## Background
Owners of small lathes, up to 12 inch swing, lose time shimming a tool to centre height at every change. We want to sell them a quick-change tool post of AXA size: a post with two dovetails for the tool holders already on the market. Holders are sold separately.

We make accessories for lathes and mills. We saw, turn, mill, grind, press and weld, and buy castings, forgings, mouldings, springs, heat treatment, coatings and catalogue parts from regular suppliers.

## Goals
- 3,000 posts a year, at a factory cost of no more than 60 euros.
- Two stations at right angles, one for turning, one for facing and boring.
- A holder locks within a third of a turn. A 100 N hand pull presses it home with at least 3 kN, and it stays locked unaided.
- A holder put back returns its tool to within 0.05 mm.
- Cutting forces: 1.5 kN downward and 0.6 kN along the bed, at a tip up to 75 mm from the clamping axis.
- A 250 N pull by hand does no damage.
- The post can be set to any angle and clamped with a 22 mm spanner at 80 N m.

## Constraints
- Post dovetails: 60 degrees, 41.6 mm over sharp corners, at least 50 mm long.
- Holder slots: 9.7 mm deep, nominally 42.5 mm wide at the floor; those on sale run from 42.2 to 43.5 mm.
- Each holder's height nut rests on top of the post and needs a ledge 8 mm deep behind the dovetail face.
- No more than 70 mm square over the dovetail faces, and 2.5 kg. Nothing swings beyond 165 mm from the clamping axis.
- Slots in compound slides differ: up to 42 mm across and 13 to 22 mm deep. Buyers have the use of a mill.
- Clamping thread M14 x 1.5, shared with our other posts.
- One M10 hole for a chip guard or indicator arm.
- Chips, coolant, occasional greasing by hand.

## Design

I start with the holders, because they set the stroke. A slot wider than the 41.6 mm dovetail lets the holder move outward until its 60 degree flanks touch. That distance is half the difference in width times tan 60: 0.52 mm for the narrowest holder, 0.78 for the nominal one and 1.65 for the widest. Something must push each holder out by that much, and draw back far enough to let the narrowest one slide on. With 0.2 mm of clearance I need about 1.33 mm of movement in a third of a turn.

## Pushing the holder home

A screw behind the holder would need a 4 mm lead, and one screw for each station. A sliding wedge supports the holder over more of its height, but at a slope of 1 in 8 it must travel 11 mm, so its driving thread needs a lead of about 32 mm. That thread and two long ground wedges don't suit a 60 euro post. I choose an eccentric on the clamping axis that pushes a piston out through the dovetail's face.

Could each station have its own eccentric, so that both lock at once? On the pad's centre line it would need 7.25 mm for half the stud's bore, 4 of wall, 22 for a 20 mm cam with 1 mm offset, and 3 for the piston's head: 36 mm, where I have 28.3 behind the pad. The body would grow to at least 71 mm, over the limit. One eccentric therefore serves both pistons, 90 degrees apart, and locks one holder at a time.

The eccentric is 29 mm across with 1 mm offset, which gives 2 mm of stroke. Its torque works against the offset and against friction at two radii, 14.5 mm on the cam and 12 in the bore. With the knob's middle 130 mm from the axis, 100 N gives 13 N m. At a greased friction of 0.12 the pad gets 13,000 / (1 + 0.12 x 26.5) = 3.1 kN; at 0.10 it gets 3.6. A 100 mm lever would give only 2.4 kN. An offset of 2 mm would give 2.5, also too little. The cam holds itself while friction exceeds 1 / 26.5 = 0.04.

Outward from the axis, at full stroke, the parts stack up as 15.5 mm of cam, 3 of piston head, 6 of spring and 3.8 of guide bore. That puts the pocket's floor at 28.3. The pad is 8 mm thick with 0.2 behind it, so the dovetail faces stand 36.5 mm from the axis. The plain faces stay at 27. Taking them out to 36.5 as well would make the body 73 mm square and 0.5 kg heavier, which breaks both limits.

Each piston is a follower with a flat head, and a pad screwed to its end. The cam drags the head sideways, so the head is ground to run in its own 16 mm bore and the stem in a 12 mm one. The bore steps down outward, so the follower goes in from the well and the step seats its return spring. Line contact at 3.6 kN reaches about 780 N/mm2, so the follower is case-hardened 16MnCr5 and the eccentric is induction hardened. The rest of the cam sleeve stays at 30 HRC, so that the handle's thread can be tapped.

## Keeping the nut off the cam

At 80 N m the M14 x 1.5 nut pulls 30 to 36 kN, for friction of 0.15 to 0.12. If it pressed on the sleeve's cap, the cam would jam. So the nut bears on a separate tube, screwed M20 x 1 into the well's floor, and the sleeve turns on that tube. Under 36 kN the tube shortens by 36,000 x 66.5 / (286 x 210,000) = 0.04 mm. I leave 0.2 mm between its head and the sleeve, so 0.16 remains.

The nut must not unscrew the tube as it is slackened. It bears at a mean radius of 8.75 mm, on a raised boss, and the tube's shoulder at 11.1, so at equal friction the nut slips first. The shoulder has 124 mm2. With the tube's own 50 N m of tightening it carries about 54 kN, or 435 N/mm2. Mild steel would yield under that, so body and tube are 42CrMo4, at 42 and 40 HRC.

The slide's slot is unknown, so the T-nut goes out as a soft S235 blank, 60 x 47 x 12 mm, for the buyer to mill. The stud leaves 14.5 mm above the nut when the blank touches the post, and a slot 22 mm deep uses 10 of that.

## Making it at 3,000 a year

The body is milled from square bar. A casting would need nearly every working face cut anyway. It is hardened and blackened, then the base, dovetails, well floor and follower bores are ground. That asks for relief grooves in the dovetail roots. The pocket corners are round because an end mill cuts them. The spring chambers lie behind the narrower guide bores and are back-cut with a T-slot cutter that passes through them.

The sleeve, tube, followers, stud, nut and handle are turned; the tube and followers have run-out necks under their heads for the grinding wheel. The pads are milled from flat bar. The stud and handle keep the skin of 9/16 and 1/2 inch bright bar. The springs are coiled from 1 mm wire, and the pad screws (M5 x 8) and phenolic knob are catalogue parts.

The M10 hole sits 16.5 mm off the centre line of a plain face. On the centre line there are only 11 mm to the well, and the hole is 14.5 deep.

Assembly starts with springs and followers, put down the well and out into their bores; pads are then screwed on from outside. The greased sleeve follows, and a cone on its end pushes the followers aside. The tube closes the stack. The stud is jammed in the blank, the post goes over it, and nut, handle and knob come last.

## Against the brief

- Cost: not costed; every part and the assembly must be priced at 3,000 a year before release. One cam for two stations, bar stock and the unfinished T-nut serve it.
- Two stations at right angles: met.
- Locking swing: met. With the handle over the back corner both pads stand 0.29 mm proud and both holders are free. The nominal holder locks after 32 degrees, the widest after 85.
- Pressing force: missed on a dry post, to be tested on a greased one. Greased, at 0.12, it is 3.1 kN, less about 0.07 for the follower's friction in its bore and the spring, so the margin is thin. Run dry, at 0.17, it falls to 2.4 and misses. A longer lever can't cure that: the knob's middle would have to sit 165 mm out, and its end past the swing limit. Question to the buyer: may the 3 kN count on a greased post, or must I test a dry-film coating on cam and tube, with friction between 0.04, where the cam lets go, and 0.12?
- Staying locked: holds on paper; to be tested under vibration.
- Return within 0.05 mm: to be tested.
- Cutting forces: the downward force shifts the clamping load by 1,500 x 75 / 30,000 = 3.75 mm, well inside the base. Along the bed it twists with at most 45 N m, against roughly 60 from friction (30 kN x 0.1 x 20 mm). The holder's grip and the swivel are to be tested.
- 250 N pull: to be tested. With an M8 thread in the cap, the handle's 6.25 mm neck alone would see about 1,150 N/mm2, near its breaking strength, so it would rely on a tight shoulder. Greasing undoes that joint, and an owner who left it slack could snap the handle in his hand. The thread in the cap is therefore M10, on 1/2 inch bar: its 7.9 mm neck alone sees 570 N/mm2. At a friction of 0.10 the same pull puts 32,500 / 3.65 = 8.9 kN on the pad.
- Any angle, 22 mm spanner: met; with the nut slack the post turns freely round the stud, and the nut is 22 mm across its flats.
- 80 N m: not shown yet. The stud sees 36,000 / 125 = 290 N/mm2, but the thread in the soft blank, and the wings left after milling, must still be worked out for 36 kN.
- Dovetails: met, 41.6 mm and 57 long, 56 inside the chamfers.
- Holders from 42.2 to 43.5 mm: met; the narrowest clears the released pad by 0.23.
- Ledge: met, 9.25 mm at its narrowest, beside the 52.5 mm cap.
- Size: met, 63.5 mm, or 65.5 with a pad fully out.
- Mass: met, 2.27 kg.
- Swing radius: met, 147 mm.
- Slots, M14 x 1.5 and M10: met in size. The blank is 47 mm wide for 42 across and 12 thick for 13 deep; at 22 deep, 4.5 mm of stud still stands above the nut.

I accept some weak spots. Only one holder locks at a time. The pad pushes in the middle of the dovetail, not over its full height. There is no rotation stop, so without a holder the handle turns all round. Two others stay open. Nothing is sealed: the cap only covers the well, and the owner must clean and grease it. If a test with chips and coolant shows that the grease doesn't last, the 3 kN goes with it and the cap needs a seal. The sleeve's wall is 1.5 mm at the cam's low side, and so is the web under the pad screw's head. Both must be worked out for the 8.9 kN of a 250 N pull, and thickened if they fall short.

Not yet in the model that follows is the coating, if the buyer wants it: release waits for his answer.

design.py (build123d, millimetres) builds the pieces and their assembly, and ends with product, the parts list, where each made piece names the folder of its shop programs. Its other words: bodies: what moves as one, the first standing still; joints: a tree, each at 0 in the pose drawn; after: joints that move first; holds_by: the pair that keeps a setting, or hand, or load; stops: copies that meet at the end of a range; followers: pushed along until they touch; springs: their two ends; order: each copy with the way it comes from, and how far; show: about six seconds of the product at work; stands: false if it is held, hung or bolted down; mounted: what a wall, door or bench holds; comes_out: pulls right out; part_of: the larger machine; yearly: how many are made in a year; spec: the ratings, loads, sizes and flows of such a product.

FILE: design.py
"""Piston type quick change tool post, size AXA: one eccentric drives a pad out of either dovetail."""
from math import cos, radians, sin, tan

from build123d import *


# Body: origin on the stud's axis, in the base
core = 27                 # axis to the plain faces and to the dovetails' shoulders
land = 36.5               # axis to the dovetails' faces
body_h = 57
edge = 0.5                # broken edges
corner = 1                # chamfer between the two dovetails
dovetail_w = 41.6         # AXA post, over sharp corners: for holders 42.5 wide at the floor and 9.7 deep; it locks 42.1 to 43.8
dovetail_angle = 60
tip_w = 40.5              # over the flats on the tips
root_r, root_at = 1.2, 1.5              # groove in each root for the holder's lip and the wheel; its centre from the sharp corner
tip_break = 0.3           # deburring cut along the tips, not drawn
relief_w, relief_depth = 24, 1          # strip between the lands
lead_len, lead_depth = 10, 0.3          # lead-in at the top of the lands
stations = (270, 180)     # the ways the dovetails face
piston_z = body_h / 2
well_d, floor_h = 32, 10
guide_d, chamber_d = 12, 16             # bores for the follower's stem and head, ground in line
room_d, room_len = 16.4, 5.5            # round the spring, and run-out for the wheel
vent_d, vent_at = 11, 3                 # groove under the head: it vents and drains the spring chamber
spring_seat, pocket_floor = 24.5, 28.3  # from the axis
pocket_gap = 0.25
socket_x, socket_d, socket_pitch = 16.5, 10, 1.5    # M10 for a chip guard or indicator arm
socket_thread, socket_depth = 10, 14.5

# Cam sleeve: origin under the cap, handle along +x. It stands on the well's floor and turns on the centre tube
cap_d, cap_top_d, cap_h, cap_rim, cap_r = 52.5, 44.5, 18, 3.5, 2.5
cap_gap = 0.3             # over the body
run_play = 0.04           # tube in the sleeve and followers in their bores
sleeve_d, sleeve_bore = 31.6, 24        # clear of the well
sleeve_len = body_h - floor_h + cap_gap
cam_d, cam_len, throw = 29, 28, 1       # eccentric, open to the sleeve's end, high side under the handle
nose_d, nose_len = 26, 5                # cone that pushes the followers aside as the sleeve goes in
recess_d, recess_depth, recess_r = 28.4, 4, 0.8
handle_rise = 14
seat_x, seat_z, seat_d = 23.5, 9.5, 14    # spot face for the handle; grease goes in through its hole
handle_way = 45           # released, it points away from both dovetails

# Centre tube: origin at its shoulder, which takes the nut's load
tube_d, tube_bore = sleeve_bore - run_play, 14.5
tube_thread, tube_pitch, tube_thread_len = 20, 1, 9     # M20 x 1
grease_from, grease_to = 33, 51         # grease store between the two journals
head_d = 28               # flush in the cap
boss_d, boss_top_d, boss_h = 24, 20, 1.2    # the nut bears on a smaller circle than the shoulder, so that it slips first
end_play = 0.2            # of the sleeve under the tube's head; 0.1 to 0.25 with the nut tight
head_z = sleeve_len + cap_h - recess_depth + end_play
tube_len = sleeve_len + cap_h + boss_h
notch_circle, notch_w, notch_depth = 24, 4.2, 3.5       # for a face spanner with 4 mm pins, which pass inside the cap's recess

# Pistons
pad_w, pad_h, pad_r, pad_chamfer = 21, 30, 5, 1
pad_t = 8
cbore_d, cbore_depth, cbore_r, pad_hole = 10, 5.3, 0.75, 5.5
screw_d, screw_pitch, screw_len = 5, 0.8, 8             # ISO 4762 M5
key_af, key_len = 9, 1.5  # two flats on the follower's end
key_depth, key_play, key_r = 1.2, 0.1, 2                # their recess in the pad: it centres the pad and holds the follower against the screw
follower_len = land - pad_t + key_depth - (cam_d / 2 - throw)
stem_d = guide_d - run_play
follower_head_d, follower_head_t = chamber_d - run_play, 3      # the head guides too, and takes the cam's drag
follower_thread, follower_depth = 8, 10.5
spring_d, spring_wire, spring_coils, spring_free = 15, 1, 2, 13
lift = throw * (1 - cos(radians(handle_way)))           # of both pistons, with the handle released
follower_at = cam_d / 2 - throw + lift
spring_len = spring_seat - follower_at - follower_head_t

# Stud, nut and T-nut blank: M14 x 1.5
stud_thread, stud_pitch, stud_len = 14, 1.5, 120.5
shank_d, top_thread_len = 9 / 16 * IN, 36               # bright bar
foot_len = 11.5           # the thread's run-out jams in the blank, whose underside is then flush
stud_chamfer, centre_d, pilot_d, pilot_depth = 1.2, 4, 2, 4
nut_af, nut_h, nut_turn = 22, 17.5, 45
flange_d, flange_h, step_d, step_h = 32, 4.5, 26, 1
nut_crown = (step_d - nut_af) / 2 * tan(radians(30))
blank_l, blank_w, blank_h = 60, 47, 12  # the buyer mills it to the slot of his compound slide

# Handle and knob: along z from the shoulder in the cap
handle_d, handle_len = 1 / 2 * IN, 95   # bright bar
handle_thread, handle_pitch, cap_end_len = 10, 1.5, 10.5    # M10, drawn tight on its shoulder; its neck takes a hard pull even when slack
flats_af, flats_from, flats_len = 10, 6, 11
knob_base_d, knob_d, knob_end_d, knob_len, knob_rim, knob_r = 18, 23.5, 17, 30, 25.5, 1
knob_thread, knob_pitch = 8, 1.25           # M8 on the handle and in the knob
knob_end_len, knob_thread_len = 19.5, 20

relief_pitches, relief_under = 2, 0.7   # thread reliefs: length and depth in pitches
neck_w, neck_depth, neck_r = 2, 0.3, 0.8    # run-out for the grinding wheel at a shoulder
sink = 0.2                              # countersinks beyond the thread, which clear the necks of tube and handle

hand_force, pad_force, cutting_force, nut_torque = 100, 3000, 1500, 80      # ratings in N and N m
feed_force, tool_tip = 600, (-55, 50, 45)   # N along the bed; where a tool in a holder cuts
full_hand = 250           # N, the hardest pull on the knob

MIN = (Align.CENTER, Align.CENTER, Align.MIN)
MAX = (Align.CENTER, Align.CENTER, Align.MAX)


def flank(depth):
    """Half the dovetail's width, so far behind its face."""
    return dovetail_w / 2 - depth / tan(radians(dovetail_angle))


tip_h = (dovetail_w - tip_w) / 2 * tan(radians(dovetail_angle))


def station(way, out):
    """Plane on a piston's axis, so far out from the stud: z outward, y up."""
    normal = Vector(cos(radians(way)), sin(radians(way)), 0)
    return Plane(normal * out + (0, 0, piston_z), x_dir=Vector(0, 0, 1).cross(normal), z_dir=normal)


seat = Plane((seat_x, 0, seat_z), x_dir=(0, 1, 0), z_dir=(cos(radians(handle_rise)), 0, sin(radians(handle_rise))))


def turned(*points, necks=()):
    """The section of a turned piece, from (radius, z); necks: the corners that have a radius."""
    with BuildSketch(Plane.XZ) as section:
        Polygon(*points, align=None)
        for neck in necks:
            fillet(section.vertices().sort_by_distance(neck)[0], neck_r)
    return section.sketch


def threaded_end(d, pitch, length):
    """(radius, distance from the shoulder) along a threaded end with its relief and chamfer."""
    relief, deep = relief_pitches * pitch, relief_under * pitch
    return [(d / 2 - deep, 0), (d / 2 - deep, relief - deep), (d / 2, relief), (d / 2, length - deep), (d / 2 - deep, length)]


def drilled(d, depth):
    """(radius, z) of a blind hole from z = 0 down, with the drill's point."""
    return [(0, 0), (d / 2, 0), (d / 2, -depth), (0, -depth - d / 2 / tan(radians(59)))]


def tapped_hole(d, pitch, thread, depth):
    with BuildPart() as hole:
        revolve(turned(*drilled(d - pitch, depth)), Axis.Z)
        Cylinder(d / 2, thread, align=MAX)
        Cone(d / 2 - edge, d / 2 + edge / 2, 1.5 * edge, align=MAX)
    return hole.part


def tapped_through(d, depth):
    """A thread from z = 0 down, countersunk so that a shoulder seats on its mouth."""
    return revolve(turned((0, 0), (d / 2 + sink, 0), (d / 2, -sink), (d / 2, -depth), (0, -depth)), Axis.Z)


def body_outline():
    with BuildSketch() as outline:
        Rectangle(2 * core, 2 * core)
        chamfer(outline.vertices().sort_by(Axis((0, 0, 0), (1, 1, 0)))[1:], edge)
        chamfer(outline.vertices().sort_by(Axis((0, 0, 0), (1, 1, 0)))[0], corner)
        half = [(core, flank(land - core) + root_r), (core + root_r, flank(land - core - root_r)),
                (land - tip_h, tip_w / 2), (land, tip_w / 2)]
        for way in stations:
            with Locations(Rot(Z=way)):
                Polygon(*[(x, -y) for x, y in half], *half[::-1], align=None)
            for side in (1, -1):                                        # grooves in the roots
                with Locations(Rot(Z=way) * Pos(core, side * flank(land - core)) * Rot(Z=side * (90 - dovetail_angle / 2))):
                    SlotCenterPoint((2 * root_at, 0), (root_at, 0), 2 * root_r, mode=Mode.SUBTRACT)
    return outline.sketch


def make_body():
    outline, socket = body_outline(), tapped_hole(socket_d, socket_pitch, socket_thread, socket_depth)
    thread_hole = tapped_through(tube_thread, floor_h)
    with BuildPart() as body:
        extrude(outline, body_h)
        chamfer(body.edges().filter_by(Plane.XY), edge)
        with Locations((0, 0, body_h)):
            CounterSinkHole(well_d / 2, well_d / 2 + edge, body_h - floor_h, 90)
        with Locations((0, 0, floor_h)):
            add(thread_hole, mode=Mode.SUBTRACT)
        for way in stations:
            with BuildSketch(Plane.XY.rotated((0, 0, way + 90))):       # relief between the lands
                with Locations((0, -land)):
                    Trapezoid(relief_w, relief_depth, 45, align=(Align.CENTER, Align.MIN))
            extrude(amount=body_h, mode=Mode.SUBTRACT)
            with BuildSketch(Plane.XZ.rotated((0, 0, way))):            # lead-in
                Polygon((land, body_h - lead_len), (land, body_h), (land - lead_depth, body_h), align=None)
            extrude(amount=core, both=True, mode=Mode.SUBTRACT)
            with BuildSketch(station(way, pocket_floor)):
                RectangleRounded(pad_w + 2 * pocket_gap, pad_h + 2 * pocket_gap, pad_r + pocket_gap)
            extrude(amount=land - pocket_floor, mode=Mode.SUBTRACT)
            with Locations(station(way, 0)):
                Cylinder(guide_d / 2, pocket_floor, align=MIN, mode=Mode.SUBTRACT)
                Cylinder(chamber_d / 2, spring_seat, align=MIN, mode=Mode.SUBTRACT)
                with Locations((0, -vent_at)):
                    Cylinder(vent_d / 2, spring_seat, align=MIN, mode=Mode.SUBTRACT)
            with Locations(station(way, spring_seat)):
                Cylinder(room_d / 2, room_len, align=MAX, mode=Mode.SUBTRACT)
        with Locations(Plane((socket_x, core, piston_z), z_dir=(0, 1, 0))):
            add(socket, mode=Mode.SUBTRACT)
    return body.part


def run_out(d, shoulder, side):
    """(radius, z) along the groove for the grinding wheel, from a shoulder upward (1) or downward (-1)."""
    root = d / 2 - neck_depth
    return [(root, shoulder), (root, shoulder + side * neck_w), (d / 2, shoulder + side * (neck_w + neck_depth))]


def make_cam_sleeve():
    thread_hole = tapped_through(handle_thread, seat_x - sleeve_bore / 4)
    with BuildPart() as sleeve:
        with BuildSketch(Plane.XZ) as section:
            Polygon((0, -sleeve_len), (nose_d / 2, -sleeve_len), (sleeve_d / 2, nose_len - sleeve_len), (sleeve_d / 2, 0),
                    (cap_d / 2 - edge, 0), (cap_d / 2, edge), (cap_d / 2, cap_rim), (cap_top_d / 2, cap_h), (0, cap_h), align=None)
            fillet(section.vertices().group_by(Axis.Y)[-1].sort_by(Axis.X)[-1], cap_r)
            fillet(section.vertices().sort_by_distance((sleeve_d / 2, 0))[0], neck_r)
        revolve(axis=Axis.Z)
        with BuildSketch(Plane.XY.offset(-sleeve_len)):                 # eccentric
            Circle(well_d / 2)
            with Locations((throw, 0)):
                Circle(cam_d / 2, mode=Mode.SUBTRACT)
        extrude(amount=cam_len, mode=Mode.SUBTRACT)
        with Locations((0, 0, cap_h)):
            CounterBoreHole(sleeve_bore / 2, recess_d / 2, recess_depth)
        floor = sleeve.edges().filter_by_position(Axis.Z, cap_h - recess_depth, cap_h - recess_depth).sort_by(SortBy.RADIUS)
        fillet(floor[-1], recess_r)
        with Locations((0, 0, cap_h - recess_depth)):
            Cone(sleeve_bore / 2, sleeve_bore / 2 + edge, edge, align=MAX, mode=Mode.SUBTRACT)
        with Locations(seat):
            Cylinder(seat_d / 2, cap_h, align=MIN, mode=Mode.SUBTRACT)
            add(thread_hole, mode=Mode.SUBTRACT)
    return sleeve.part


grease_store = [(tube_d / 2, grease_from), (tube_d / 2 - neck_depth, grease_from + 1), (tube_d / 2 - neck_depth, grease_to - 1), (tube_d / 2, grease_to)]


def make_centre_tube():
    foot = [(r, -z) for r, z in threaded_end(tube_thread, tube_pitch, tube_thread_len)]
    neck = run_out(tube_d, head_z, -1)
    section = turned((0, -tube_thread_len), *foot[::-1], (tube_d / 2, 0), *grease_store, *neck[::-1], (head_d / 2 - edge, head_z),
                     (head_d / 2, head_z + edge), (head_d / 2, tube_len - boss_h), (boss_d / 2, tube_len - boss_h),
                     (boss_top_d / 2, tube_len), (0, tube_len), necks=(foot[0], neck[0]))
    with BuildPart() as tube:
        revolve(section, Axis.Z)
        Hole(tube_bore / 2)
        with BuildSketch(Plane.XY.offset(tube_len)):
            with PolarLocations(head_d / 2, 2):
                SlotCenterToCenter(head_d - notch_circle, notch_w)
        extrude(amount=-notch_depth, mode=Mode.SUBTRACT)
    return tube.part


def make_follower():
    hole = tapped_hole(screw_d, screw_pitch, follower_thread, follower_depth)
    neck = run_out(stem_d, follower_head_t, 1)
    section = turned((0, 0), (follower_head_d / 2, 0), (follower_head_d / 2, follower_head_t), *neck,
                     (stem_d / 2, follower_len), (0, follower_len), necks=neck[:1])
    with BuildPart() as follower:
        revolve(section, Axis.Z)
        ends = follower.edges().filter_by(GeomType.CIRCLE).group_by(Axis.Z)
        chamfer(ends[0] + ends[-1], edge)
        with BuildSketch(Plane.XY.offset(follower_len)):                # flats
            Circle(chamber_d / 2)
            Rectangle(chamber_d, key_af, mode=Mode.SUBTRACT)
        extrude(amount=-key_len, mode=Mode.SUBTRACT)
        with Locations((0, 0, follower_len)):
            add(hole, mode=Mode.SUBTRACT)
    return follower.part


def make_return_spring():
    with BuildPart() as spring:
        Cylinder(spring_d / 2, spring_len, align=MIN)
        Hole(spring_d / 2 - spring_wire)
    return spring.part


def make_pad():
    with BuildPart() as pad:
        with BuildSketch():
            RectangleRounded(pad_w, pad_h, pad_r)
        extrude(amount=pad_t)
        chamfer(pad.edges().group_by(Axis.Z)[-1], pad_chamfer)
        with Locations((0, 0, pad_t)):
            CounterBoreHole(pad_hole / 2, cbore_d / 2, cbore_depth)
            CounterSinkHole(pad_hole / 2, (cbore_d + edge) / 2, counter_sink_angle=90)
        floor = pad.edges().filter_by_position(Axis.Z, pad_t - cbore_depth, pad_t - cbore_depth)
        fillet(floor.sort_by(SortBy.RADIUS)[-1], cbore_r)
        with BuildSketch():                                             # recess for the follower's end
            RectangleRounded(guide_d + key_play, key_af + key_play, key_r)
        extrude(amount=key_depth, mode=Mode.SUBTRACT)
    return pad.part


def make_pad_screw():
    cap, high, key, sunk = 8.5, 5, 4, 2.75      # head and socket of ISO 4762 M5
    with BuildPart() as screw:
        Cylinder(cap / 2, high, align=MIN)
        Cylinder(screw_d / 2, screw_len, align=MAX)
        ends = screw.edges().filter_by(GeomType.CIRCLE).group_by(Axis.Z)
        chamfer(ends[0] + ends[-1], edge)
        with BuildSketch(Plane.XY.offset(high)):
            RegularPolygon(key / 2, 6, major_radius=False)
        extrude(amount=-sunk, mode=Mode.SUBTRACT)
    return screw.part


def make_stud():
    centre = turned(*drilled(pilot_d, pilot_depth))
    r, shank, top = stud_thread / 2, shank_d / 2, stud_len - top_thread_len
    section = turned((0, 0), (r, 0), (r, foot_len), (shank, foot_len + shank - r), (shank, top), (r, top), (r, stud_len), (0, stud_len))
    with BuildPart() as stud:
        revolve(section, Axis.Z)
        ends = stud.edges().filter_by(GeomType.CIRCLE).group_by(Axis.Z)
        chamfer(ends[0] + ends[-1], stud_chamfer)
        with Locations((0, 0, stud_len)):                               # centre hole
            CounterSinkHole(pilot_d / 2, centre_d / 2, pilot_depth, 60)
        revolve(centre.moved(Pos(Z=stud_len)), Axis.Z, mode=Mode.SUBTRACT)
    return stud.part


def make_flange_nut():
    section = turned((0, 0), (flange_d / 2 - edge, 0), (flange_d / 2, edge), (flange_d / 2, flange_h - edge), (flange_d / 2 - edge, flange_h),
                     (step_d / 2, flange_h), (step_d / 2, nut_h - nut_crown), (nut_af / 2, nut_h), (0, nut_h))
    with BuildPart() as nut:
        revolve(section, Axis.Z)
        with BuildSketch(Plane.XY.offset(flange_h + step_h)):
            Circle(flange_d / 2)
            RegularPolygon(nut_af / 2, 6, major_radius=False, mode=Mode.SUBTRACT)
        extrude(amount=nut_h, mode=Mode.SUBTRACT)
        with Locations(Plane.XY.offset(nut_h), -Plane.XY):
            CounterSinkHole(stud_thread / 2, stud_thread / 2 + edge, counter_sink_angle=90)
    return nut.part


def make_t_nut_blank():
    with BuildPart() as blank:
        Box(blank_l, blank_w, blank_h, align=MIN)
        chamfer(blank.edges().filter_by(Axis.Z), edge)
        chamfer(blank.edges().filter_by(Plane.XY), edge)
        with Locations(Plane.XY.offset(blank_h), -Plane.XY):
            CounterSinkHole(stud_thread / 2, stud_thread / 2 + edge, counter_sink_angle=90)
    return blank.part


def make_handle():
    cap_end = [(r, -z) for r, z in threaded_end(handle_thread, handle_pitch, cap_end_len)]
    knob_end = [(r, handle_len + z) for r, z in threaded_end(knob_thread, knob_pitch, knob_end_len)]
    section = turned((0, -cap_end_len), *cap_end[::-1], (handle_d / 2, 0), (handle_d / 2, handle_len),
                     *knob_end, (0, handle_len + knob_end_len), necks=(cap_end[0], knob_end[0]))
    with BuildPart() as handle:
        revolve(section, Axis.Z)
        with BuildSketch(Plane.XY.offset(flats_from)):                  # spanner flats
            Circle(handle_d)
            Rectangle(flats_af, handle_d * 2, mode=Mode.SUBTRACT)
        extrude(amount=flats_len, mode=Mode.SUBTRACT)
    return handle.part


def make_knob():
    with BuildPart() as knob:
        with BuildSketch(Plane.XZ) as section:
            Polygon((knob_thread / 2, 0), (knob_base_d / 2, 0), (knob_d / 2, knob_rim), (knob_end_d / 2, knob_len), (0, knob_len),
                    (0, knob_thread_len), (knob_thread / 2, knob_thread_len), align=None)
            rims = section.vertices().filter_by(lambda v: v.X in (knob_base_d / 2, knob_end_d / 2))
            fillet(rims, knob_r)
        revolve(axis=Axis.Z)
    return knob.part


on_blank = Pos(Z=blank_h)
on_body = Pos(Z=blank_h + body_h + cap_gap) * Rot(Z=handle_way)
on_seat = on_body * seat.location
nut_z = blank_h + floor_h + tube_len
pad_at = follower_at + follower_len - key_depth


def on_pistons(out):
    return [on_blank * station(way, out).location for way in stations]


if __name__ == "__main__":
    follower, spring, pad, screw = make_follower(), make_return_spring(), make_pad(), make_pad_screw()
    assembly = Compound(children=[
        Location() * make_t_nut_blank(),  # T-nut blank-1
        Location() * make_stud(),  # Stud-1
        on_blank * make_body(),  # Body-1
        on_body * make_cam_sleeve(),  # Cam sleeve-1
        Pos(Z=blank_h + floor_h) * make_centre_tube(),  # Centre tube-1
        Pos(Z=nut_z) * Rot(Z=nut_turn) * make_flange_nut(),  # Flange nut-1
        *[place * follower for place in on_pistons(follower_at)],  # Follower
        *[place * spring for place in on_pistons(follower_at + follower_head_t)],  # Return spring
        *[place * pad for place in on_pistons(pad_at)],  # Pad
        *[place * screw for place in on_pistons(pad_at + pad_t - cbore_depth)],  # Pad screw
        on_seat * make_handle(),  # Handle-1
        on_seat * Pos(Z=handle_len) * make_knob(),  # Knob-1
    ])


def thread(male, d, pitch, start, end):
    return {"male": male, "d": d, "pitch": pitch, "from": [0, 0, start], "to": [0, 0, end]}


def on_axis(n, out):
    return list(on_pistons(out)[n - 1].position)


UP = [0, 0, 1]
outward = {n: station(way, 0).z_dir for n, way in enumerate(stations, 1)}
handle_axis = list(Plane(on_seat).z_dir)
piston = {n: [f"Follower-{n}", f"Pad-{n}", f"Pad screw-{n}"] for n in outward}

product = {
    "name": "Piston type quick change tool post, AXA",
    "yearly": 3000,
    "pieces": {
        # Body: base, dovetails, the well's floor and the followers' bores are ground bright after blackening
        "Body": {"folder": "body", "material": "alloy steel 42CrMo4", "finish": "blackened steel",
                 "threads": [thread(False, tube_thread, tube_pitch, floor_h, 0),
                             {"male": False, "d": socket_d, "pitch": socket_pitch, "from": [socket_x, core, piston_z],
                              "to": [socket_x, core - socket_thread, piston_z]}]},
        # Cam sleeve: bar as sold, hardened and tempered to 30 HRC. Only the cap's outside is plated; the rest is masked
        "Cam sleeve": {"folder": "cam_sleeve", "material": "alloy steel 42CrMo4", "finish": "satin chrome",
                       "threads": [{"male": False, "d": handle_thread, "pitch": handle_pitch, "from": list(seat.origin),
                                    "to": list(seat.origin - seat.z_dir * cap_end_len)}]},
        "Centre tube": {"folder": "centre_tube", "material": "alloy steel 42CrMo4", "finish": "blackened steel",
                        "threads": [thread(True, tube_thread, tube_pitch, 0, -tube_thread_len)]},
        "Follower": {"folder": "follower", "material": "case-hardening steel 16MnCr5", "finish": "ground steel"},
        "Return spring": {"folder": "return_spring", "material": "spring steel", "finish": "steel"},
        # Pad: both faces are ground bright; its rim and counterbore stay black
        "Pad": {"folder": "pad", "material": "alloy steel 42CrMo4", "finish": "ground steel"},
        "Pad screw": {"bought": f"ISO4762 M{screw_d}x{screw_len}", "finish": "blackened steel"},
        "Stud": {"folder": "stud", "material": "alloy steel 42CrMo4", "finish": "blackened steel",
                 "threads": [thread(True, stud_thread, stud_pitch, 0, foot_len), thread(True, stud_thread, stud_pitch, stud_len, stud_len - top_thread_len)]},
        "Flange nut": {"folder": "flange_nut", "material": "steel C45", "finish": "blackened steel",
                       "threads": [thread(False, stud_thread, stud_pitch, 0, nut_h)]},
        "T-nut blank": {"folder": "t_nut_blank", "material": "mild steel S235", "finish": "blackened steel",
                        "threads": [thread(False, stud_thread, stud_pitch, 0, blank_h)]},
        "Handle": {"folder": "handle", "material": "alloy steel 42CrMo4", "finish": "blackened steel",
                   "threads": [thread(True, handle_thread, handle_pitch, 0, -cap_end_len),
                               thread(True, knob_thread, knob_pitch, handle_len, handle_len + knob_end_len)]},
        "Knob": {"bought": "tapered phenolic knob M8 x 30", "material": "bakelite", "finish": "black plastic",
                 "threads": [thread(False, knob_thread, knob_pitch, 0, knob_thread_len)]},
    },
    "bodies": {"frame": ["T-nut blank-1", "Stud-1"], "nut": ["Flange nut-1"],
               "post": ["Body-1", "Centre tube-1", "Return spring-1", "Return spring-2"],
               "cam": ["Cam sleeve-1", "Handle-1", "Knob-1"], **{f"piston {n}": piston[n] for n in outward}},
    "joints": [
        {"name": "nut", "type": "screw", "on": "frame", "moves": "nut", "at": [0, 0, nut_z], "axis": UP, "pitch": stud_pitch,
         "range": [0, 360 * (stud_len - nut_z) / stud_pitch], "comes_out": True},
        # On the lathe the lips of the slide's slot lie between body and blank, and the base's friction on the slide holds the angle
        {"name": "swivel", "type": "hinge", "on": "frame", "moves": "post", "at": [0, 0, blank_h], "axis": UP,
         "after": {"nut": 120}, "holds_by": ["Body-1", "T-nut blank-1"]},
        # With no holder the handle turns all round. A holder stops it about 30 degrees from here, its pad 0.8 proud,
        # and the friction of that follower and of the journals keeps it locked
        {"name": "handle", "type": "hinge", "on": "post", "moves": "cam", "at": [0, 0, blank_h + body_h], "axis": UP,
         "holds_by": ["Follower-1", "Cam sleeve-1"]},
        # The eccentric's low and high side end the stroke; a piston has no stop of its own
        *[{"name": f"piston {n}", "type": "slide", "on": "post", "moves": f"piston {n}", "at": on_axis(n, spring_seat),
           "axis": list(outward[n]), "range": [-lift, 2 * throw - lift]} for n in outward],
    ],
    "stops": [{"joint": "nut", "at": 0, "between": ["Flange nut-1", "Centre tube-1"]}],
    "followers": [{"joint": f"piston {n}", "between": [f"Follower-{n}", "Cam sleeve-1"], "toward": -1} for n in outward],
    "springs": [{"copy": f"Return spring-{n}", "from": [f"piston {n}", on_axis(n, follower_at + follower_head_t)],
                 "to": ["post", on_axis(n, spring_seat)]} for n in outward],
    # Cam, tube, followers and the well get MoS2 grease, on which the pad's force counts (friction 0.12 at most).
    # Drawn tight with removable thread locker: tube 50 N m, its shoulder dry; handle 25; pad screws 5; stud 30, by two locked nuts,
    # and again once the buyer has milled the blank
    "order": [
        {"put": ["T-nut blank-1"]},
        {"put": ["Stud-1"], "from": UP, "travel": 15},
        {"group": "post", "steps": [
            {"put": ["Body-1"]},
            *[{"put": [f"{name}-{n}"], "path": [list(-outward[n] * 21), [0, 0, body_h]]} for n in outward for name in ("Return spring", "Follower")],
            *[{"put": [f"{name}-{n}"], "from": list(outward[n]), "travel": 20} for n in outward for name in ("Pad", "Pad screw")],
            {"put": ["Cam sleeve-1"], "from": UP, "travel": 50},
            {"put": ["Centre tube-1"], "from": UP, "travel": 80}]},
        {"put": ["@post"], "from": UP, "travel": 115},
        {"put": ["Flange nut-1"], "from": UP, "travel": 35},
        {"put": ["Handle-1"], "from": handle_axis, "travel": 20},
        {"put": ["Knob-1"], "from": handle_axis, "travel": 25},
    ],
    "show": [{"move": {"handle": -135}, "seconds": 1.2}, {"move": {"handle": 135}, "seconds": 2}, {"move": {"handle": 0}, "seconds": 1},
             {"move": {"nut": 120}, "seconds": 0.5}, {"move": {"swivel": 30}, "seconds": 0.8}, {"move": {"swivel": 0}, "seconds": 0.8},
             {"move": {"nut": 0}, "seconds": 0.5}],
    # The blank goes into the slide's slot only once the buyer has milled it to a T
    "stands": False, "mounted": ["T-nut blank-1"], "part_of": "lathe",
    "spec": {
        "mates": [*[["Body-1", "AXA post", on_axis(n, core), UP] for n in outward], ["Stud-1", "M14x1.5"], ["Body-1", "M10"]],
        "work": [{"drive": "handle", "by": "hand", "out": f"piston {n}", "travel": 2 * throw, "newtons": pad_force} for n in outward],
        "loads": [{"joint": "handle", "newtons": hand_force}, {"joint": "nut", "newton_metres": nut_torque},
                  {"on": "Knob-1", "newtons": full_hand, "way": list(Plane(on_seat).x_dir)},
                  {"on": "Pad-1", "newtons": pad_force, "way": list(-outward[1])},
                  {"on": "Body-1", "newtons": cutting_force, "way": [0, 0, -1], "at": list(tool_tip)},
                  {"on": "Body-1", "newtons": feed_force, "way": [1, 0, 0], "at": list(tool_tip)}],
        "size": [None, None, stud_len], "grams": 2270,
    },
}
